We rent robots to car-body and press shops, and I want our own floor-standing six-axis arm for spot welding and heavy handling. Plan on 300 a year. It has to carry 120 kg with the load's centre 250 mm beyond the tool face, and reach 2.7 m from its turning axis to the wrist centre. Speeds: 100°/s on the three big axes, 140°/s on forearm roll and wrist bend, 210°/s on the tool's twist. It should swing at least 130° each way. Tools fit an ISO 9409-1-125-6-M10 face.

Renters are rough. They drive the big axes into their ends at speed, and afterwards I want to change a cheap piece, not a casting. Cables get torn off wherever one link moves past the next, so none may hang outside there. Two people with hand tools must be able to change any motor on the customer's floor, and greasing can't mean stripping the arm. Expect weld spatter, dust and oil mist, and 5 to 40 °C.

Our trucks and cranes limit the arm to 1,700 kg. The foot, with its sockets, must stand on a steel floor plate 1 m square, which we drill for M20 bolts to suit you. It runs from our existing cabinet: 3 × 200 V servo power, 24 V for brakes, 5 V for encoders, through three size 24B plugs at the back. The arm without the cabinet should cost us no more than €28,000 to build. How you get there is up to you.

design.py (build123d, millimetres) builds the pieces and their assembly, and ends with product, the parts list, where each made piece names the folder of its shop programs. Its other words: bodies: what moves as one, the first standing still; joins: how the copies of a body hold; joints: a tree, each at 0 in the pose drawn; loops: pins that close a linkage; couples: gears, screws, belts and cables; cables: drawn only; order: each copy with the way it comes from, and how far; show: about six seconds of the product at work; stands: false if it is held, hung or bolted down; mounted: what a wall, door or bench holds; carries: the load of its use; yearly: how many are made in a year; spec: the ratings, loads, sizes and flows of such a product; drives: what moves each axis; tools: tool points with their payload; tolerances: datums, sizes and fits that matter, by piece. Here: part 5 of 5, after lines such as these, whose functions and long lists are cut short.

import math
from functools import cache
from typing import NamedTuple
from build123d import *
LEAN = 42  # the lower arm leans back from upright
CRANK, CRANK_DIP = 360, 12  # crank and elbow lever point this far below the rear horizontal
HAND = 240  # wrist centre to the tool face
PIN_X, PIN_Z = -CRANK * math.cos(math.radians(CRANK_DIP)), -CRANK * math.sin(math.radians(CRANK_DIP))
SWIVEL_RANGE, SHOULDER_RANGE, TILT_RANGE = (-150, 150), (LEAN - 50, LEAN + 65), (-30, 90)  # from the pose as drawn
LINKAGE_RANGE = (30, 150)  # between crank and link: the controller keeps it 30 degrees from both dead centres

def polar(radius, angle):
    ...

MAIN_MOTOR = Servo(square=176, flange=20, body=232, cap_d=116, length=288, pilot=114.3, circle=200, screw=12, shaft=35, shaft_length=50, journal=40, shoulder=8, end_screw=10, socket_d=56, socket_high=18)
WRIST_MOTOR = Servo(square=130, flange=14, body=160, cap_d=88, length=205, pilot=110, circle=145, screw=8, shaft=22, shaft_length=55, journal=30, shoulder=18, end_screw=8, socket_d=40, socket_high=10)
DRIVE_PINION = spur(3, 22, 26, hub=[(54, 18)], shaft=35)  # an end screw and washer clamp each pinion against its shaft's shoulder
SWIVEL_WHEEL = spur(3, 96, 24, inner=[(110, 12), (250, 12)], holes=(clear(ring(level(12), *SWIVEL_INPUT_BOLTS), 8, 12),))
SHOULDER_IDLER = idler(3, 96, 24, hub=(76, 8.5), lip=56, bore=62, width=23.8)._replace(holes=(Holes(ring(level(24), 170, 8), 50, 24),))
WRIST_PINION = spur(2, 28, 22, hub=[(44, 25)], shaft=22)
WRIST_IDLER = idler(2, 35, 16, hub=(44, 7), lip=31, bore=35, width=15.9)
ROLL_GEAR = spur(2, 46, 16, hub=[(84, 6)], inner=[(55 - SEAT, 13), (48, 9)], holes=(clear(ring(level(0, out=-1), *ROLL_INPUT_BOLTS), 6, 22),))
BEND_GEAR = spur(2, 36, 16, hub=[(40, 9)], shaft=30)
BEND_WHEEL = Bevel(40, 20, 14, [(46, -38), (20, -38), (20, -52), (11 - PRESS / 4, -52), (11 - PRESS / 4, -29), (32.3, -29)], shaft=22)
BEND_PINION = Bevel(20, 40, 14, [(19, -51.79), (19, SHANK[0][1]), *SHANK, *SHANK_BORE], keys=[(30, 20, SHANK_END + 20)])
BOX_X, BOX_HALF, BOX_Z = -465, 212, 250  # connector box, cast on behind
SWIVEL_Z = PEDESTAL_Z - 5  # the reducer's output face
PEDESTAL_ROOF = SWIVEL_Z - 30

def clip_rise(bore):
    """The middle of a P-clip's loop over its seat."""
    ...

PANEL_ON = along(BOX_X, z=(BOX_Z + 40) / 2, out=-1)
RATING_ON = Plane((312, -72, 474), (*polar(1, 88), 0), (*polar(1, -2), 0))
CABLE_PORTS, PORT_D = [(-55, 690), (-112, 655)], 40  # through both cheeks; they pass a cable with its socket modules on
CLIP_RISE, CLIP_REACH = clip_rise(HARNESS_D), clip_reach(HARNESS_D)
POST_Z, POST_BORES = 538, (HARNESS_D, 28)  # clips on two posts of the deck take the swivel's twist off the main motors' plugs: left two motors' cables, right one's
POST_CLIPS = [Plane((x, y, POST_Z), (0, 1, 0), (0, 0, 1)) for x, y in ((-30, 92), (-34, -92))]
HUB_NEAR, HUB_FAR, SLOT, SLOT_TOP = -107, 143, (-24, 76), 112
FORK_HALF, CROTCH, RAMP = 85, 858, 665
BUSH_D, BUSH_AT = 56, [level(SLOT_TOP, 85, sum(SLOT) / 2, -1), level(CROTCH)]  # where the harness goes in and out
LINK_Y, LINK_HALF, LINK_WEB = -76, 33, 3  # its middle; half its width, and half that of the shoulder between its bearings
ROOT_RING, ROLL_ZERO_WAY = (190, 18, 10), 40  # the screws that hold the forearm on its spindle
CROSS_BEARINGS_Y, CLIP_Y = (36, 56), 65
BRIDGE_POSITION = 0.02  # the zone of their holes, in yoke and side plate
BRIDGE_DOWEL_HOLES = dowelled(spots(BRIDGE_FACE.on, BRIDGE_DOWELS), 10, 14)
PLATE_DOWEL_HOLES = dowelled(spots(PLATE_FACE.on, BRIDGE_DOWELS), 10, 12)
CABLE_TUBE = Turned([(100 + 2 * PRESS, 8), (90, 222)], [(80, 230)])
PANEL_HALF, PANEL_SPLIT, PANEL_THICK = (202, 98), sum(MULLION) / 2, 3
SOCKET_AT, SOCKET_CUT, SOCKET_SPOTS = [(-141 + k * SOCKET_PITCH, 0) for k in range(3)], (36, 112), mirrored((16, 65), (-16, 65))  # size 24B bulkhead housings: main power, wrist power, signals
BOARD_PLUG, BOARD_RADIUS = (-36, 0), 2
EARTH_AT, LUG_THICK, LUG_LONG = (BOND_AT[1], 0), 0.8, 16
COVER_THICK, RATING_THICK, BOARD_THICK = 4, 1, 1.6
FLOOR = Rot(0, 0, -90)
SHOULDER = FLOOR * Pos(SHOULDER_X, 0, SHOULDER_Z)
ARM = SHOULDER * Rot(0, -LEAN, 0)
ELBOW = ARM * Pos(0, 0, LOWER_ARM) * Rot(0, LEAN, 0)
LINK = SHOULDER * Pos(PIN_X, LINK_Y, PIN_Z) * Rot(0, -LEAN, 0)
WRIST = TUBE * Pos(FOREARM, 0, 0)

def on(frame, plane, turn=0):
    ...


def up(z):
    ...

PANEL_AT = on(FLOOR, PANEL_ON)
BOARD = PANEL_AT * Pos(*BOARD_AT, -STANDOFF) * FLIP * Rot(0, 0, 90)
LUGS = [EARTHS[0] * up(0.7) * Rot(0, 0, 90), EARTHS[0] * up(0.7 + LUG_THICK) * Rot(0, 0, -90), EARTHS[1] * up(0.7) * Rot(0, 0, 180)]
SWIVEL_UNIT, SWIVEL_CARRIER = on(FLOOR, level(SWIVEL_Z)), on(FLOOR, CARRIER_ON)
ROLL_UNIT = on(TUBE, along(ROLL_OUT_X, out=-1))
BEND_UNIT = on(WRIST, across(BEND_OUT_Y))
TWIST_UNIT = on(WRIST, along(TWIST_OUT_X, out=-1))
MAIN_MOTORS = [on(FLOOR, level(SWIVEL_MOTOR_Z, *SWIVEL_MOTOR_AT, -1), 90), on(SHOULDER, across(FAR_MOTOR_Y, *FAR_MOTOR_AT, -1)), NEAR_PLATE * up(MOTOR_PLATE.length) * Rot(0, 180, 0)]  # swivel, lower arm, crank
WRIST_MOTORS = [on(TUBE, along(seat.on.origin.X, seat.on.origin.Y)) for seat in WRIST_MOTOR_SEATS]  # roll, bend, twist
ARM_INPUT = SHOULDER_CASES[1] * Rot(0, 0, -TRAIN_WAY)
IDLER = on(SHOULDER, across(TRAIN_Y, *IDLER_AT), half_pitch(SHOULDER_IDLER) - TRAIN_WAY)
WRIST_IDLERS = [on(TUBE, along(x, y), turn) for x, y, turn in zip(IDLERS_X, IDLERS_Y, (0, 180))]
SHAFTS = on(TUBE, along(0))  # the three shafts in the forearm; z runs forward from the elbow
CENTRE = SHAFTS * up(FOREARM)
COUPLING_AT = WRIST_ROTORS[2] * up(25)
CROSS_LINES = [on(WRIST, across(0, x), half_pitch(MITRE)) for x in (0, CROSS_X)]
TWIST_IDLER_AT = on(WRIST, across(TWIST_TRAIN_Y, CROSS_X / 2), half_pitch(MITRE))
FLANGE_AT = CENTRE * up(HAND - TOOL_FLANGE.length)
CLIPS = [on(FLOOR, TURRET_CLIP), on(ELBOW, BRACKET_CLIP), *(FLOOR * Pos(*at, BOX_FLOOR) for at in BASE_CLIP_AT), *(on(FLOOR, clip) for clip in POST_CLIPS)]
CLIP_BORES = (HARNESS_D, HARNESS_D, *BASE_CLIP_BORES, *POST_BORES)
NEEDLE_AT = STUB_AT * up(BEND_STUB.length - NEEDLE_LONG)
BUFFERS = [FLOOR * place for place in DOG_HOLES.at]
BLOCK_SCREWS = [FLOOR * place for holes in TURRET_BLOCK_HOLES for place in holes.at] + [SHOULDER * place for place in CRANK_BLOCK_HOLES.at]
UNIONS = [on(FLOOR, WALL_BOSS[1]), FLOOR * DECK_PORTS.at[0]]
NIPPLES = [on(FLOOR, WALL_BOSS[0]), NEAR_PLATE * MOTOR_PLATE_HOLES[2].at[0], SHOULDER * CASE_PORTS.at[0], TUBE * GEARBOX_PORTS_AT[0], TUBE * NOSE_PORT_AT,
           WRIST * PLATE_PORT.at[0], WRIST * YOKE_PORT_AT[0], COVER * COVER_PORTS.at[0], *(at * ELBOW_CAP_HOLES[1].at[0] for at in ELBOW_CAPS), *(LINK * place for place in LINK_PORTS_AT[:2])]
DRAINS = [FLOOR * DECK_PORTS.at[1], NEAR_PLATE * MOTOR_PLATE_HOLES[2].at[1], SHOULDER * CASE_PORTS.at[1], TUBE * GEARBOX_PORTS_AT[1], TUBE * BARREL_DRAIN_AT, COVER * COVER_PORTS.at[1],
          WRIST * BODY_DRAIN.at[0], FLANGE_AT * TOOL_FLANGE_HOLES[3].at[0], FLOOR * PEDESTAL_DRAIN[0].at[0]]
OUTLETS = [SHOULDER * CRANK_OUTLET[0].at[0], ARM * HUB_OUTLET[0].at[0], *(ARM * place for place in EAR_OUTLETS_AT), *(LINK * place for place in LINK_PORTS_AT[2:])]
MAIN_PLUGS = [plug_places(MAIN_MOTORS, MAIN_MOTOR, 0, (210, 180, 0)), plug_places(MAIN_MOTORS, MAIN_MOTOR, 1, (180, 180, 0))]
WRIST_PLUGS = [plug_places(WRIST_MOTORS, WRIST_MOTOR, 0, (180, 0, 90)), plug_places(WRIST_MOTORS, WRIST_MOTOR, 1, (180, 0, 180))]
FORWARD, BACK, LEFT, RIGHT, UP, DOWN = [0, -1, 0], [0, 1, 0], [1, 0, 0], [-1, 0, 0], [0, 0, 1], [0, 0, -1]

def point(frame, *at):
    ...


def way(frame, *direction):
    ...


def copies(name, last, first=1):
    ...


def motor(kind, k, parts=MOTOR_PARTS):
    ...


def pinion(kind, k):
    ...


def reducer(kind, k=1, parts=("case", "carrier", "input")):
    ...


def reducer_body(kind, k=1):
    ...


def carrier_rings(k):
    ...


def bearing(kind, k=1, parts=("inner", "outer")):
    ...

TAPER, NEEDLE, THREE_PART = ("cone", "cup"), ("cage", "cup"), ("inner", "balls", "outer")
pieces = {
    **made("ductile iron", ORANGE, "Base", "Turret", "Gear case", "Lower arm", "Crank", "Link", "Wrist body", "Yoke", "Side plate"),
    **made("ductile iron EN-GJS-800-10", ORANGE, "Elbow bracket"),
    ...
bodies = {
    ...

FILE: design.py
    "bend shaft": ["Bend tube-1", "Bend gear-1", "Bend stub-1", "Bend sleeve-1", *copies("Bend clip", 2), *copies("Bend key", 2), *copies("Tube pin", 10), *copies("Shaft bush", 3), "Bend pinion-1", "Pinion shim-1", "Pinion spacer-1",
                   "Stub bearing inner-1", "Tube bearing inner-1", *copies("Neck bearing inner", 2), "Needle bearing cup-1", "Shank bearing outer-1", "Mitre bearing outer-1", *copies("Quill seal", 2)],
    "bend input": ["Bend reducer input-1", "Bend wheel-1"],
    "hand": ["Yoke-1", "Side plate-1", "Bend reducer carrier-1", *copies("Bend output screw", 8), "Bend output dowel-1", *copies("Bridge screw", 4), *copies("Bridge dowel", 2), "Yoke bearing outer-1", "Yoke gasket-1", "Yoke cover-1", *copies("Cover screw", 8),
             *copies("Cross bearing outer", 4, 3), "Circlip-2", "Twist idler pin-1", "Cross bearing inner-5", "Gear clip-3", *reducer_body("Twist"), *copies("Twist case screw", 12), *copies("Grease nipple", 8, 6), "Drain plug-6"],
    "needle cage": ["Needle bearing cage-1"],
    "twist shaft": ["Twist shaft-1", "Wrist motor rotor-3", "Coupling-1", "Coupling screw-1", "Twist sleeve-1", "Sleeve pin-1", "Twist stub-1", *copies("Twist key", 6, 5), "Shank bearing inner-1", "Mitre bearing inner-1", "Mitre shim-3", "Mitre gear-4"],
    "first cross shaft": ["Cross shaft-1", "Mitre gear-1", "Mitre shim-1", *copies("Twist key", 2), "Twist gear-1", "Gear clip-1", *copies("Cross bearing inner", 2)],
    "twist idler": ["Twist idler-1", "Cross bearing outer-5", "Circlip-3"],
    "second cross shaft": ["Cross shaft-2", "Mitre gear-2", "Mitre shim-2", "Twist gear-2", *copies("Twist key", 4, 3), "Gear clip-2", *copies("Cross bearing inner", 4, 3)],
    "twist input": ["Twist reducer input-1", "Mitre gear-3"],
    "flange": ["Tool flange-1", "Twist reducer carrier-1", *copies("Flange screw", 8), "Flange dowel-1", "Drain plug-8"],
}

PRESSED = {
    "Base-1": ["Cable tube-1", "Swivel stop-1"], "Cable tube-1": ["Tube liner-1"],
    "Swivel reducer carrier-1": ["Pedestal dowel-1"], **{f"Shoulder reducer carrier-{k}": [f"Carrier dowel-{k}"] for k in (1, 2)},
    "Turret-1": ["Deck seal-1", "Gear case dowel-1", *copies("Power sleeve", 2), *copies("Signal sleeve", 2)],
    **{f"{kind} reducer case-{k}": [f"{kind} reducer seal-{k}"] for kind, k in (("Swivel", 1), ("Shoulder", 1), ("Shoulder", 2), ("Bend", 1), ("Twist", 1))},
    "Idler pin-1": ["Gear case-1"], "Shoulder idler-1": ["Idler bearing outer-1"],
    "Crank-1": ["Link pin-1", "Hub bearing inner-1"],
    "Lower arm-1": ["Hub bearing outer-1", *copies("Elbow seal", 2), *copies("Cable bush", 2)],
    "Link-1": [*copies("Link bearing cup", 4), *copies("Link seal", 4)],
    "Elbow bracket-1": ["Elbow pin-1", "Link pin-2", *copies("Saddle dowel", 2)], "Elbow pin-1": copies("Elbow bearing cone", 2),
    "Elbow housing-1": [*copies("Lid dowel", 2), "Rear roll bearing cup-1", "Front roll bearing cup-1", "Nose seal-1"],
    "Gearbox lid-1": ["Roll idler pin-1", "Bend idler pin-1"],
    "Wrist idler-1": ["Gearbox bearing outer-1"], "Wrist idler-2": ["Gearbox bearing outer-2"], "Roll gear-1": ["Stub bearing outer-1"], "Roll reducer carrier-1": ["Roll carrier dowel-1"],
    "Roll tube-1": ["Rear roll bearing cone-1", "Front roll bearing cone-1", "Tube bearing outer-1", "Stub seal-1", "Roll hub dowel-1", "Root dowel-1"], "Forearm-1": [*copies("Splice dowel", 2), "Neck dowel-1"],
    "Bend stub-1": ["Bend key-1", "Stub bearing inner-1", "Tube bearing inner-1", "Needle bearing cup-1", "Quill seal-1"], "Bend tube-1": copies("Tube pin", 8), "Bend sleeve-1": copies("Tube pin", 10, 9),
    "Bend pinion-1": ["Bend key-2", *copies("Neck bearing inner", 2), "Shank bearing outer-1", "Mitre bearing outer-1", "Quill seal-2"], "Bend wheel-1": ["Bend reducer input-1"],
    "Wrist body-1": ["Yoke bearing inner-1", *copies("Neck bearing outer", 2)], "Yoke-1": ["Yoke bearing outer-1", *copies("Bridge dowel", 2), "Twist idler pin-1"], "Bend reducer carrier-1": ["Bend output dowel-1"],
    "Twist sleeve-1": ["Sleeve pin-1"], "Twist stub-1": [*copies("Twist key", 6, 5), "Shank bearing inner-1", "Mitre bearing inner-1", "Mitre gear-4"],
    "Cross shaft-1": ["Mitre gear-1", "Twist key-2", *copies("Cross bearing inner", 2)], "Cross shaft-2": ["Mitre gear-2", "Twist key-4", *copies("Cross bearing inner", 4, 3)],
    "Twist idler-1": ["Cross bearing outer-5"], "Mitre gear-3": ["Twist reducer input-1"], "Twist reducer carrier-1": ["Flange dowel-1"],
}
GLUED = [("Bend stub-1", "Bend tube-1"), ("Bend sleeve-1", "Bend tube-1"), ("Twist sleeve-1", "Twist shaft-1")]  # slip fits with retaining compound, turned until their pins go in


def hinge(name, parent, frame, axis, child=None, **more):
    return {"name": name, "type": "hinge", "on": parent, "moves": child or name, "at": point(frame), "axis": axis, **more}


def geared(follows, drive, ratio, *between, **more):
    return {"follows": follows, "drive": drive, "ratio": ratio, "between": list(between), **more}


LINKAGE_DRAWN = 90 - LEAN + CRANK_DIP
joints = [
    hinge("swivel", "base", SWIVEL_UNIT, UP, "turret", range=list(SWIVEL_RANGE)),
    # Shoulder and tilt share LINKAGE_RANGE, which the crank's lug and its stop blocks enforce; "after" names a pose of the other axis that allows the whole range
    hinge("shoulder", "turret", SHOULDER, LEFT, "lower arm", range=list(SHOULDER_RANGE), after={"tilt": LINKAGE_DRAWN + SHOULDER_RANGE[1] - LINKAGE_RANGE[1]}),
    hinge("tilt", "turret", SHOULDER, LEFT, "crank", range=list(TILT_RANGE), after={"shoulder": LINKAGE_RANGE[0] + TILT_RANGE[1] - LINKAGE_DRAWN}),
    hinge("elbow", "lower arm", ELBOW, LEFT),
    hinge("link", "crank", LINK, LEFT),
    hinge("roll", "elbow", SHAFTS, FORWARD, "forearm", range=[-300, 300]),
    hinge("bend", "forearm", WRIST, LEFT, "hand", range=[-120, 120]),
    hinge("twist", "hand", FLANGE_AT, FORWARD, "flange", range=[-360, 360]),
    hinge("cable roller", "elbow", ELBOW, LEFT),
    hinge("swivel input", "turret", SWIVEL_UNIT, UP),
    hinge("swivel rotor", "turret", MAIN_MOTORS[0], UP),
    hinge("arm input", "turret", ARM_INPUT, LEFT),
    hinge("arm idler", "turret", IDLER, LEFT),
    hinge("arm rotor", "turret", MAIN_MOTORS[1], LEFT),
    hinge("crank rotor", "turret", MAIN_MOTORS[2], LEFT),
    hinge("roll input", "elbow", ROLL_UNIT, FORWARD),
    hinge("roll idler", "elbow", WRIST_IDLERS[0], FORWARD),
    hinge("roll rotor", "elbow", WRIST_MOTORS[0], FORWARD),
    hinge("bend input", "forearm", BEND_UNIT, LEFT),
    hinge("bend shaft", "forearm", CENTRE, FORWARD),
    hinge("bend idler bearing", "elbow", WRIST_IDLERS[1], FORWARD),
    hinge("bend idler", "bend idler bearing", WRIST_IDLERS[1], FORWARD),
    hinge("bend motor bearing", "elbow", WRIST_MOTORS[1], FORWARD),
    hinge("bend rotor", "bend motor bearing", WRIST_MOTORS[1], FORWARD),
    hinge("twist input", "hand", TWIST_UNIT, FORWARD),
    hinge("second cross shaft", "hand", CROSS_LINES[1] * up(CLIP_Y), LEFT),
    hinge("twist idler", "hand", TWIST_IDLER_AT, LEFT),
    hinge("first cross shaft", "hand", CROSS_LINES[0] * up(CLIP_Y), LEFT),
    hinge("needle cage", "forearm", NEEDLE_AT, FORWARD),
    hinge("twist shaft", "needle cage", NEEDLE_AT, FORWARD),
]

couples = [
    geared("swivel input", "swivel", -35.6, "Swivel reducer input-1", "Swivel reducer carrier-1", unit=True),
    geared("swivel rotor", "swivel input", -SWIVEL_WHEEL.teeth / DRIVE_PINION.teeth, "Drive pinion-1", "Swivel wheel-1"),
    geared("arm input", "shoulder", 171, "Arm reducer input-1", "Shoulder reducer carrier-2", unit=True),
    geared("arm idler", "arm input", -DRIVE_PINION.teeth / SHOULDER_IDLER.teeth, "Shoulder idler-1", "Drive pinion-3"),
    geared("arm rotor", "arm idler", -SHOULDER_IDLER.teeth / DRIVE_PINION.teeth, "Drive pinion-2", "Shoulder idler-1"),
    geared("crank rotor", "tilt", 171, "Crank reducer input-1", "Shoulder reducer carrier-1", unit=True),
    geared("roll input", "roll", -59, "Roll reducer input-1", "Roll reducer carrier-1", unit=True),
    geared("roll idler", "roll input", -ROLL_GEAR.teeth / WRIST_IDLER.teeth, "Wrist idler-1", "Roll gear-1"),
    geared("roll rotor", "roll idler", -WRIST_IDLER.teeth / WRIST_PINION.teeth, "Wrist pinion-1", "Wrist idler-1"),
    geared("bend input", "bend", 41, "Bend reducer input-1", "Bend reducer carrier-1", unit=True),
    geared("bend shaft", "bend input", -BEND_WHEEL.teeth / BEND_PINION.teeth, "Bend pinion-1", "Bend wheel-1"),
    geared("bend idler bearing", "roll", -BEND_GEAR.teeth / WRIST_IDLER.teeth, "Wrist idler-2", "Bend gear-1"),
    geared("bend idler", "bend shaft", -BEND_GEAR.teeth / WRIST_IDLER.teeth, "Wrist idler-2", "Bend gear-1"),
    geared("bend motor bearing", "bend idler bearing", -WRIST_IDLER.teeth / WRIST_PINION.teeth, "Wrist pinion-2", "Wrist idler-2"),
    geared("bend rotor", "bend idler", -WRIST_IDLER.teeth / WRIST_PINION.teeth, "Wrist pinion-2", "Wrist idler-2"),
    geared("twist input", "twist", 81, "Twist reducer input-1", "Twist reducer carrier-1", unit=True),
    geared("second cross shaft", "twist input", -1, "Mitre gear-2", "Mitre gear-3"),
    geared("twist idler", "second cross shaft", -1, "Twist idler-1", "Twist gear-2"),
    geared("first cross shaft", "twist idler", -1, "Twist gear-1", "Twist idler-1"),
    geared("needle cage", "bend", 1, "Mitre gear-4", "Mitre gear-1"),
    geared("twist shaft", "first cross shaft", 1, "Mitre gear-4", "Mitre gear-1"),
]


def put(what, way_in=None, travel=0, **more):
    return {"put": what if isinstance(what, list) else [what], **({"from": way_in, "travel": travel} if way_in else {}), **more}


def group(name, steps, way_in=None, travel=0, **more):
    """Builds the steps aside, then puts them in as one."""
    return [{"group": name, "steps": steps}, put("@" + name, way_in, travel, **more)]


def pinion_steps(names, way_in):
    return [put(name, way_in, 60) for name in names]


def motor_steps(kind, k, way_in, on_shaft=()):
    """A motor gets its O-ring and any pinion, goes onto its pilot and is screwed down."""
    out = [-v for v in way_in]
    return [*group(f"{kind} motor {k}", [put(motor(kind, k)), put(f"{kind} motor O-ring-{k}", out, 70), *pinion_steps(on_shaft, out)], way_in, 80),
            put(copies(f"{kind} motor screw", 4 * k, 4 * k - 3), way_in, 45)]


def screwed_in(name, places, *numbers, travel=25):
    """Each of these copies along its own axis."""
    return [put(f"{name}-{k}", way(places[k - 1], 0, 0, 1), travel) for k in numbers]


def block_steps(name, k):
    """A stop block, and the kth pair of screws."""
    way_in = way(BLOCK_SCREWS[2 * k - 1], 0, 0, 1)
    return [put(name, way_in, 20), put(copies("Block screw", 2 * k, 2 * k - 1), way_in, 100)]


def cross_shaft_steps(k):
    return [*group(f"cross shaft {k}", [put(f"Cross shaft-{k}"), put(bearing("Cross", 2 * k - 1), RIGHT, 35), put(f"Mitre shim-{k}", RIGHT, 25), put(bearing("Cross", 2 * k), LEFT, 35),
                                        put(copies("Twist key", 2 * k, 2 * k - 1), way(CROSS_LINES[k - 1], 1, 0, 0), 10)], LEFT, 90), put(f"Circlip-{k}", LEFT, 40)]


def elbow_steps(k, side):
    return [put(f"Elbow spacer-{k}", side, 70), put(f"Elbow seal-{k}", side, 60), put(bearing("Elbow", k, TAPER), side, 50), put(f"Elbow shim-{k}", side, 25), put(f"Elbow cap-{k}", side, 25),
            put([*copies("Elbow cap screw", 6 * k, 6 * k - 5), f"Grease nipple-{8 + k}"], side, 30)]


def idler_steps(k, axis):
    return [put(f"{axis} idler pin-1", FORWARD, 20), *group(f"wrist idler {k}", [put(f"Wrist idler-{k}"), put(bearing("Gearbox", k, THREE_PART), FORWARD, 25), put(f"Wrist idler clip-{k}", FORWARD, 15)], FORWARD, 20),
            put(f"Idler washer-{k}", FORWARD, 10), put(f"{axis} idler screw-1", FORWARD, 75)]


long_shaft_steps = [
    put("Bend tube-1"), put("Shaft bush-1", BACK, 470), put("Shaft bush-2", FORWARD, 520), put("Shaft bush-3", FORWARD, 120),
    *group("stub", [put("Bend stub-1"), put(bearing("Needle", 1, NEEDLE), FORWARD, 20), put("Quill seal-1", BACK, 15), put(bearing("Tube"), BACK, 230)], BACK, 50), put("Bend sleeve-1", FORWARD, 45),
    put(copies("Tube pin", 10)[::2], UP, 15), put(copies("Tube pin", 10)[1::2], DOWN, 15),
    *group("twist shaft", [put("Twist shaft-1"), put("Twist sleeve-1", FORWARD, 30), put("Sleeve pin-1", UP, 30)], FORWARD, 1680),
]
forearm_steps = [
    put("Forearm-1"), put("Neck dowel-1", FORWARD, 20), put(copies("Splice dowel", 2), BACK, 20), put("Forearm root-1", BACK, 20),
    put(copies("Splice washer", 12), BACK, 260), put(copies("Splice screw", 12), BACK, 330),
    *group("long shafts", long_shaft_steps, BACK, 1290), *group("spindle", [put("Roll tube-1"), put("Root dowel-1", FORWARD, 20), put("Roll hub dowel-1", BACK, 20)], BACK, 400),
    put(copies("Root screw", ROOT_RING[1]), BACK, 45), put("Stub seal-1", BACK, 230),
]
bend_pinion_steps = [
    put("Bend pinion-1"), put("Pinion shim-1", BACK, 150), put(bearing("Neck", 1), BACK, 150), put("Pinion spacer-1", BACK, 135), put(bearing("Neck", 2), BACK, 65), put("Bend clip-2", BACK, 50), put("Bend key-2", LEFT, 15),
    put("Quill seal-2", FORWARD, 20), put(bearing("Mitre"), FORWARD, 15), *group("twist stub", [put("Twist stub-1"), put(bearing("Shank"), FORWARD, 200), put("Twist key-5", LEFT, 10)], BACK, 200),
    put("Mitre shim-3", FORWARD, 25), put("Twist key-6", LEFT, 10), put("Mitre gear-4", FORWARD, 25),
]
yoke_steps = [
    put("Yoke-1"), *screwed_in("Grease nipple", NIPPLES, 7), put("Mitre gear-2", path=[[-6, 0, 0], [0, -110, 0]]), *cross_shaft_steps(2), put("Twist idler pin-1", LEFT, 45), put(copies("Bridge dowel", 2), RIGHT, 20),
    *group("twist reducer", [put(reducer("Twist")), put("Flange dowel-1", FORWARD, 20), put("Twist reducer seal-1", FORWARD, 20), put("Twist reducer O-ring-1", BACK, 50), put("Mitre gear-3", BACK, 30)], FORWARD, 70), put(copies("Twist case screw", 12), FORWARD, 45),
    put("Tool flange-1", FORWARD, 15), put(copies("Flange screw", 8), FORWARD, 35), put("Drain plug-8", FORWARD, 25),
]
wrist_steps = [
    put("Wrist body-1"), *screwed_in("Drain plug", DRAINS, 7), *cross_shaft_steps(1), put("Mitre gear-1", RIGHT, 120), *group("bend pinion", bend_pinion_steps, BACK, 180), put("Neck clip-1", BACK, 80),
    *group("bend reducer", [put(reducer("Bend")), put("Bend output dowel-1", RIGHT, 20), put("Bend reducer seal-1", RIGHT, 20), put("Bend reducer O-ring-1", LEFT, 50), put("Bend wheel-1", LEFT, 30)], RIGHT, 70), put(copies("Bend case screw", 12), RIGHT, 50),
    *group("yoke", yoke_steps, LEFT, 220), put(bearing("Yoke"), LEFT, 45),
    put("Side plate-1", RIGHT, 20), put([*copies("Bend output screw", 8), *copies("Bridge screw", 4), "Grease nipple-6"], RIGHT, 45),
    put(copies("Twist gear", 2), LEFT, 30), put(copies("Gear clip", 2), LEFT, 15),
    *group("twist idler", [put("Twist idler-1"), put(bearing("Cross", 5), LEFT, 20), put("Circlip-3", LEFT, 15)], LEFT, 30), put("Gear clip-3", LEFT, 15),
    put("Yoke gasket-1", LEFT, 10), put("Yoke cover-1", LEFT, 10), put([*copies("Cover screw", 8), "Grease nipple-8", "Drain plug-6"], LEFT, 20),
]
upper_arm_steps = [
    put("Elbow housing-1"), put(copies("Lid dowel", 2), BACK, 20), *screwed_in("Grease nipple", NIPPLES, 4, 5), *screwed_in("Drain plug", DRAINS, 4, 5),
    *group("bracket", [put("Elbow bracket-1"), put("Link pin-2", RIGHT, 110), put(copies("Saddle dowel", 2), UP, 20), put("Harness clip-2", DOWN, 160), put("Clip screw-2", DOWN, 160)], DOWN, 20), put(copies("Saddle screw", 8), DOWN, 55),
    put(bearing("Front roll", 1, TAPER), FORWARD, 50), put("Nose seal-1", FORWARD, 20), *group("forearm", forearm_steps, FORWARD, 380),
    put(bearing("Rear roll", 1, TAPER), BACK, 250), put("Roll shim-1", BACK, 220), put("Roll hub-1", BACK, 220), put(copies("Roll hub screw", 6), BACK, 220),
    *group("roll reducer", [put(reducer("Roll")), put("Roll carrier dowel-1", FORWARD, 20), put("Roll reducer O-ring-1", FORWARD, 70)], BACK, 200), put([*copies("Roll carrier screw", 12), *copies("Roll case screw", 12)], BACK, 170),
    put("Roll gear-1", BACK, 100), put(copies("Roll gear screw", 6), BACK, 70), put(bearing("Stub"), BACK, 90), put("Bend key-1", LEFT, 15), put("Bend gear-1", BACK, 70), put("Bend clip-1", BACK, 45),
    *group("wrist", wrist_steps, FORWARD, 80), *[put(copies(name, k + 3, k), path=[[0, 100, 0], [0, 0, z]]) for name in ("Neck washer", "Neck screw") for k, z in ((1, -80), (5, 80))],
    put("Coupling-1", BACK, 35), put("Coupling screw-1", way(COUPLING_AT, 0, 1, 0), 40),
    *group("lid", [put("Gearbox lid-1"), *idler_steps(1, "Roll"), *idler_steps(2, "Bend")], BACK, 130), put(copies("Lid screw", 12), BACK, 50),
    *motor_steps("Wrist", 1, BACK, pinion("Wrist", 1)), *motor_steps("Wrist", 2, BACK, pinion("Wrist", 2)), *motor_steps("Wrist", 3, BACK),
]
swivel_steps = [
    put("Base-1"), put(["Cable tube-1", "Swivel stop-1"], UP, 80), put("Tube liner-1", UP, 245), *screwed_in("Drain plug", DRAINS, 9),
    *group("turret", [put("Turret-1"), *screwed_in("Buffer", BUFFERS, 1, 2), *block_steps("Notch block-1", 1), *block_steps("Tilt block-1", 2), *block_steps("Stop block-1", 3),
                      *group("swivel reducer", [put(reducer("Swivel")), put("Pedestal dowel-1", DOWN, 20), put(["Swivel reducer seal-1", "Pedestal O-ring-1", "Drain O-ring-1"], DOWN, 25), put("Swivel reducer O-ring-1", UP, 70), put("Swivel wheel-1", UP, 15), put(copies("Swivel wheel screw", 6), UP, 40)], DOWN, 180),
                      put(copies("Swivel case screw", 12), DOWN, 55)], UP, 240),
    put(copies("Pedestal screw", 12), DOWN, 60),
]

lower_arm_steps = [
    put("Lower arm-1"), put("Cable bush-1", way(ARM, 0, 0, -1), 320), put("Cable bush-2", way(ARM, 0, 0, 1), 40), *screwed_in("Outlet plug", OUTLETS, 2, 3, 4),
    *group("crank", [put("Crank-1"), put("Link pin-1", RIGHT, 95), *screwed_in("Outlet plug", OUTLETS, 1), *block_steps("Stop block-2", 4), *block_steps("Stop block-3", 5), put(bearing("Hub"), LEFT, 100)], RIGHT, 110),
]
link_steps = [
    put("Link-1"), put(bearing("Link", 1, TAPER) + bearing("Link", 3, TAPER), RIGHT, 35), put(copies("Link seal", 4)[::2], RIGHT, 15), put(copies("Cone spacer", 2), LEFT, 45),
    put(bearing("Link", 2, TAPER) + bearing("Link", 4, TAPER), LEFT, 35), put(copies("Link seal", 4)[1::2], LEFT, 15), *screwed_in("Grease nipple", NIPPLES, 11, 12), *screwed_in("Outlet plug", OUTLETS, 5, 6),
]
order = [
    *group("swivel", swivel_steps), put(copies("Eye bolt", 4), UP, 35),
    put("Harness clip-1", BACK, 100), put("Clip screw-1", BACK, 100), put(["Power sleeve-1", "Signal sleeve-1"], RIGHT, 40), put(["Power sleeve-2", "Signal sleeve-2"], LEFT, 40),
    *screwed_in("Grease nipple", NIPPLES, 1), put("Hose union-1", path=[[25, 0, 0], [0, 150, 0], [170, 0, 0], [0, 0, 600]]), *screwed_in("Hose union", UNIONS, 2),
    put(["Deck seal-1", "Drain plug-1"], UP, 50), put(["Harness clip-3", "Branch clip-1"], UP, 30), put(copies("Clip screw", 6, 5), UP, 50),
    *motor_steps("Main", 1, UP, pinion("Drive", 1)),
    put("Rating plate-1", way(on(FLOOR, RATING_ON), 0, 0, 1), 10), put(copies("Rating screw", 4), way(on(FLOOR, RATING_ON), 0, 0, 1), 15),
    *group("lower arm", lower_arm_steps, path=[[0, -70, 0], [0, 0, 600]]),
    *group("crank reducer", [put([*reducer("Shoulder", 1, ("case", "carrier")), "Crank reducer input-1"]), put("Carrier dowel-1", LEFT, 20), put(["Shoulder reducer seal-1", *carrier_rings(1)], LEFT, 25), put("Shoulder reducer O-ring-1", LEFT, 80)], RIGHT, 120),
    put(copies("Carrier screw", 12), RIGHT, 130),
    *group("motor plate", [put("Motor plate-1"), put("Motor plate O-ring-1", LEFT, 15)], RIGHT, 40), put([*copies("Motor plate screw", 16), "Grease nipple-2", "Drain plug-2"], RIGHT, 75), *motor_steps("Main", 3, RIGHT),
    *group("arm reducer", [put([*reducer("Shoulder", 2, ("case", "carrier")), "Arm reducer input-1"]), put("Carrier dowel-2", RIGHT, 20), put(["Shoulder reducer seal-2", *carrier_rings(2)], RIGHT, 25), put("Shoulder reducer O-ring-2", RIGHT, 80),
                           *pinion_steps(pinion("Drive", 3), LEFT)], LEFT, 120),
    put([*copies("Carrier screw", 24, 13), *copies("Arm reducer screw", 16), "Gear case dowel-1"], LEFT, 130),
    *group("gear case", [put("Gear case-1"), *group("idler", [put("Shoulder idler-1"), put(bearing("Idler"), LEFT, 35), put("Shoulder idler clip-1", LEFT, 15), put("Idler pin-1", RIGHT, 55)], RIGHT, 80)], LEFT, 70),
    put([*copies("Gear case screw", 10), "Grease nipple-3", "Drain plug-3"], LEFT, 60), *motor_steps("Main", 2, LEFT, pinion("Drive", 2)),
    *group("upper arm", upper_arm_steps, UP, 300), put("Elbow roller-1", FORWARD, 200), put("Elbow pin-1", LEFT, 260), *elbow_steps(1, RIGHT), *elbow_steps(2, LEFT),
    put(copies("Link spacer", 2), LEFT, 60), *group("link", link_steps, path=[[58, 0, 0], [0, 0, 40], [0, 500, 40]]), put(copies("Link washer", 2), LEFT, 15), put(copies("Link screw", 2), LEFT, 45),
    *[put(name, path=[[0, 0, 50], [-40, 0, 0], [0, 240, 0]]) for name in ("Power clip-1", "Clip screw-3", "Signal clip-1", "Clip screw-4", "Earth washer-2", "Earth lug-3", "Earth screw-2")],
    *group("panel", [put("Connector panel-1"), put(copies("Panel socket", 3), BACK, 30), put(copies("Socket screw", 12), FORWARD, 15), put("Earth screw-1", BACK, 20),
                     *(put(name, FORWARD, 15) for name in ("Earth washer-1", *copies("Earth lug", 2), "Earth nut-1"))], BACK, 40),
    *group("battery cover", [put("Battery cover-1"), put(copies("Standoff", 4), FORWARD, 10), put(copies("Standoff screw", 4), BACK, 12), put("Battery board-1", FORWARD, 10), put(copies("Board screw", 4), FORWARD, 12)], BACK, 40),
    put(copies("Panel screw", 8), BACK, 20),
]

# Supply rails, all from the cabinet, whose stop circuit drops motor power and the brakes' 24 V:
#   servo power, 3 x 200 V, a drive for each axis: main motors 42 A (peak 100 A) on 4 x 10 mm2 and 100 A contacts, wrist motors 12 A (peak 36 A) on 4 x 2.5 mm2 and 40 A contacts;
#     the fourth core is earth; bundled six together, these 90 C cables bear 43 A and 18 A
#   brakes, 24 V: main 1.3 A, wrist 0.8 A, each on a pair in its motor's power cable
#   encoders, 5 V 0.2 A each, with their serial line and the motor's thermal switch in the signal cable
#   encoder back-up, 3.6 V 0.3 mA, from the battery board through the signal socket
#   earth, 6 mm2, from the main power socket to the panel's stud and on to the base; each motor's own earth bonds the link that it is screwed to
# The main motors' power cables start at the first panel socket, the wrist motors' at the second, and all signal cables at the third.
# Each cable ends in its own module of a socket's insert, which unclips and passes through the cheeks' ports, the arm's bushes and the swivel's tube.
MAIN_CABLES, WRIST_CABLES = (20, 7), (12, 7)  # diameters: power, signal; robot cables for 360 degrees of twist a metre, of which the swivel asks 200
MAIN_LAY = [[(18.5, 13.5), (0, 23), (-18.5, 13.5)], [(27, -1), (0, 8), (-27, -1)]]  # (left, back) in the swivel's tube
POST_LAY = [[(-10, 0), (10, 0), (3.5, 0)], [(0, -14), (0, 14), (-10, 0)]]  # (back, up) in the clips on the deck's posts
WRIST_LAY = [[(12.5, 4), (-12.5, 4), (0, 4)], [(9, -6), (-9, -6), (0, -6)]]
SOCKET_ROWS = [(0.5, 2.5, 4.5, 0.5, 2.5, 4.5), (4, 0, 2, 5, 3, 1)]  # from the top, for axes 1 to 6
CLIP_LAY = [[*(polar(11.7, a) for a in (120, 0, 240)), *(polar(18.6, a) for a in (60, 180, 300))], [polar(7.2, a) for a in (330, 30, 150, 270, 210, 90)]]  # (left, up) in the base's clips
WRIST_AHEAD = 10  # the wrist's bundle lies in front of the tube's middle


def station(body, frame, at, heading, lay=(0, 0)):
    """A point of a cable's way, moved to the cable's place in its bundle."""
    heading = Vector(heading).normalized()
    place = Vector(at) + Vector(0, lay[0], 0) + heading.cross(Vector(0, 1, 0)) * lay[1]
    return [body, point(frame, *place), way(frame, *heading)]


def from_socket(line, axis, lay):
    """From a row of a panel socket through the clip that takes the swivel's twist off the contacts, through the pedestal and up the swivel's tube."""
    return [station("base", FLOOR, (BOX_X + 19, SOCKET_AT[2 if line else axis // 3][0], PANEL_ON.origin.Z + 18 * (2.5 - SOCKET_ROWS[line][axis])), (1, 0, 0)), station("base", CLIPS[2 + line], (0, 0, clip_rise(CLIP_BORES[2 + line])), (1, 0, 0), CLIP_LAY[line][axis]),
            station("base", FLOOR, (-100, 0, 105), (1, 0, 0), lay),
            station("base", FLOOR, (0, 0, PEDESTAL_ROOF), (0, 0, 1), lay), station("turret", FLOOR, (0, 0, SWIVEL_Z + CABLE_TUBE.length - 22), (0, 0, 1), lay)]


def into_plug(body, place, d):
    return station(body, place, (0.65 * d, 0, 0.45 * d), (-1, 0, 0))


def main_cable(k, line):
    """Out of the swivel's tube, through a clip on the deck, and on in a loop to the swivel's motor or through a cheek's port."""
    s, post, (x, z), (back, high) = (1, 1, -1)[k], k // 2, CABLE_PORTS[line], POST_LAY[line][k]
    between = [(POST_CLIPS[post].origin + (-back, 0, clip_rise(POST_BORES[post]) + high), (0, s, 0))]
    if k == 0:
        between += [((-18 + 22 * line, 172 - 20 * line, 625 + 25 * line), (0, 0, 1))]
    else:
        between += [((x + 5 + 15 * line, s * 152, 620 - 15 * line), (-0.15 - 0.6 * line, 0, 1)), ((x, s * 218, z), (0, s, 0)), ((x, s * 256, z), (0, s, 0))]
        between += [((x - 10, 400 + 60 * line, 660), (0, 1, -0.2))] if s > 0 else [((170, -400 - 50 * line, 765 + 10 * line), (1, -0.35, 0))]
    return {"d": MAIN_CABLES[line], "finish": "black rubber",
            "through": [*from_socket(line, k, MAIN_LAY[line][k]), *(station("turret", FLOOR, *stop) for stop in between), into_plug("turret", MAIN_PLUGS[line][k], MAIN_MOTOR.sockets[line][2])]}


def wrist_cable(k, line):
    lay = WRIST_LAY[line][k]
    slot = sum(SLOT) / 2
    stops = [("turret", FLOOR, (125, slot / 2, 540), (1, 0, -0.3)), ("turret", CLIPS[0], (0, 0, CLIP_RISE), (1, 0, 0)), ("turret", FLOOR, (255, slot, 720), (0.35, 0, 1)),
             ("lower arm", ARM, (0, slot, 0), (1, 0, 0.2)), *(("lower arm", ARM, BUSH_AT[0].origin + (0, 0, z), (0, 0, 1)) for z in (-5, 30)), ("lower arm", ARM, (72, 8, 600), (-0.12, 0, 1)),
             *(("lower arm", ARM, (0, 0, CROTCH + z), (0, 0, 1)) for z in (-32, 5)), ("elbow", ELBOW, (-58, 0, -36), (-0.4, 0, 0.92)), ("elbow", CLIPS[1], (0, 0, CLIP_RISE), (1, 0, 0))]
    side = (1, -1, 0)[k]
    rising = [((-240 - 10 * line, side * 15, 92 + 14 * line), (-1, side * 0.25, 0.8))] if side else [((-235, -6 * line, 92 + 26 * line), (-1, -0.15 * line, 0.6)), *[((-375, -80, 150), (-1, -0.1, 0.1))] * line]
    return {"d": WRIST_CABLES[line], "finish": "black rubber",
            "through": [*from_socket(line, 3 + k, (lay[0], lay[1] - WRIST_AHEAD)), *(station(*stop, lay) for stop in stops), *(station("elbow", ELBOW, *stop) for stop in rising), into_plug("elbow", WRIST_PLUGS[line][k], WRIST_MOTOR.sockets[line][2])]}


cables = [
    *[main_cable(k, line) for k in range(3) for line in (0, 1)],
    *[wrist_cable(k, line) for k in range(3) for line in (0, 1)],
    {"d": 6, "finish": "black rubber", "through": [station("turret", UNIONS[0], (0, 0, 6), (0, 0, 1)), station("turret", FLOOR, (215, -166, 544), (-1, 0.1, 0)), station("turret", FLOOR, (125, -122, 534), (-1, 0.9, -0.2)),
                                                   station("turret", UNIONS[1], (0, 0, 6), (0, 0, -1))]},  # the swivel's grease hose
    *[{"d": 1.5, "finish": f"{colour} rubber", "through": [station("base", BOARD, (BOARD_PLUG[0], y, BOARD_THICK + 7), (0, 0, 1)), station("base", PANEL_AT, (PANEL_SPLIT + 10, -BOARD_PLUG[0] - y, -65), (-1, 0, 0)),
                                                           station("base", PANEL_AT, (SOCKET_AT[2][0] + 12, -BOARD_PLUG[0] - y, -19), (0, 0, 1))]}
      for colour, y in (("red", 1.25), ("black", -1.25))],
    *[{"d": 4, "finish": "#9acd32 rubber", "through": [station("base", lug, (LUG_LONG - 4, 0, 3), (1, 0, 0)), *onward]} for lug, onward in (
        (LUGS[0], [station("base", PANEL_AT, (EARTH_AT[0] + 4, -50, -34), (0, -0.1, -1)), station("base", PANEL_AT, (EARTH_AT[0] - 12, -52, -54), (-1, 0, 0)), station("base", PANEL_AT, (SOCKET_AT[0][0] + 13, -50, -19), (0, 0, 1))]),
        (LUGS[1], [station("base", LUGS[2], (LUG_LONG - 4, 0, 3), (-1, 0, 0))]))],
]


def drive(joint, kind, k, rated, peak, speed, **more):
    return {"joint": joint, "by": motor(kind, k, ("stator", "rotor")), "rated": rated, "peak": peak, "speed": speed, "brake": True, **more}


PAYLOAD, PAYLOAD_OUT = 120, 250  # kg, and its centre's distance from the tool face
PAYLOAD_WEIGHT = round(9.81 * PAYLOAD)
# Fresh grease goes in on one side of each reducer and pushes the old out on the other; the last way runs over the yoke's gears. Plugs 1 to 4 vent the gear chambers as they first fill
GREASE_WAYS = [{"of": "grease", "bar": 0.3, "in": point(inlet, 0, 0, -7.5), "out": point(plug, 0, 0, -9.5), "bore": 4}
               for inlet, plug in ((UNIONS[1], DRAINS[8]), (NIPPLES[1], OUTLETS[0]), (NIPPLES[2], OUTLETS[1]), (NIPPLES[3], DRAINS[4]), (NIPPLES[5], DRAINS[6]), (NIPPLES[6], DRAINS[7]), (NIPPLES[7], DRAINS[5]))]

product = {
    "name": "Six-axis parallel-link industrial robot, 120 kg",
    "yearly": 300,
    "pieces": pieces,
    "bodies": bodies,
    "joins": [[inner, outer, "press"] for outer, names in PRESSED.items() for inner in names] + [[*pair, "glue"] for pair in GLUED] + [["Coupling-1", "Twist shaft-1", "clamp"]],
    "joints": joints,
    "loops": [{"between": ["link", "elbow"], "at": point(ELBOW, PIN_X, LINK_Y, PIN_Z), "axis": LEFT}],
    "couples": couples,
    "drives": [drive("swivel", "Main", 1, 3136, 7840, 100), drive("shoulder", "Main", 2, 4410, 11000, 100), drive("tilt", "Main", 3, 4410, 11000, 100),
               drive("roll", "Wrist", 1, 760, 1390, 140), drive("bend", "Wrist", 2, 784, 1960, 140, **{"with": "roll"}),
               drive("twist", "Wrist", 3, 412, 1029, 210, **{"with": "roll"})],  # the twist motor turns with both roll and bend
    "tools": [{"on": "Tool flange-1", "at": point(WRIST, HAND, 0, 0), "payload_kg": PAYLOAD}],
    "carries": [{"on": ["Tool flange-1"], "newtons": PAYLOAD_WEIGHT}],
    "cables": cables,
    "tolerances": {name: {"features": [{"at": point(place, 0, 0, -holes.depth / 2), "size": "H7", "position": BRIDGE_POSITION} for place in holes.at]}
                   for name, holes in (("Yoke", BRIDGE_DOWEL_HOLES), ("Side plate", PLATE_DOWEL_HOLES))},
    "order": order,
    "show": [
        {"move": {"swivel": -55, "shoulder": 62, "tilt": 28, "roll": 0, "bend": 62, "twist": 0}, "seconds": 1.4},
        {"move": {"twist": 90}, "seconds": 0.6},
        {"move": {"swivel": 10, "shoulder": 30, "tilt": -10, "roll": 90, "bend": -45, "twist": -90}, "seconds": 1.4},
        {"move": {"swivel": 100, "shoulder": 75, "tilt": 15, "roll": 180, "bend": -75, "twist": 180}, "seconds": 1.5},
        {"move": {"swivel": 0, "shoulder": 0, "tilt": 0, "roll": 0, "bend": 0, "twist": 0}, "seconds": 1.5},
    ],
    "stands": False,
    "mounted": ["Base-1"],
    "spec": {"grams": 1500000, "mates": [["Tool flange-1", "PCD 125"]],
             "flows": GREASE_WAYS, "loads": [{"on": "Tool flange-1", "newtons": PAYLOAD_WEIGHT, "way": DOWN, "at": point(WRIST, HAND + PAYLOAD_OUT, 0, 0)}]},
}
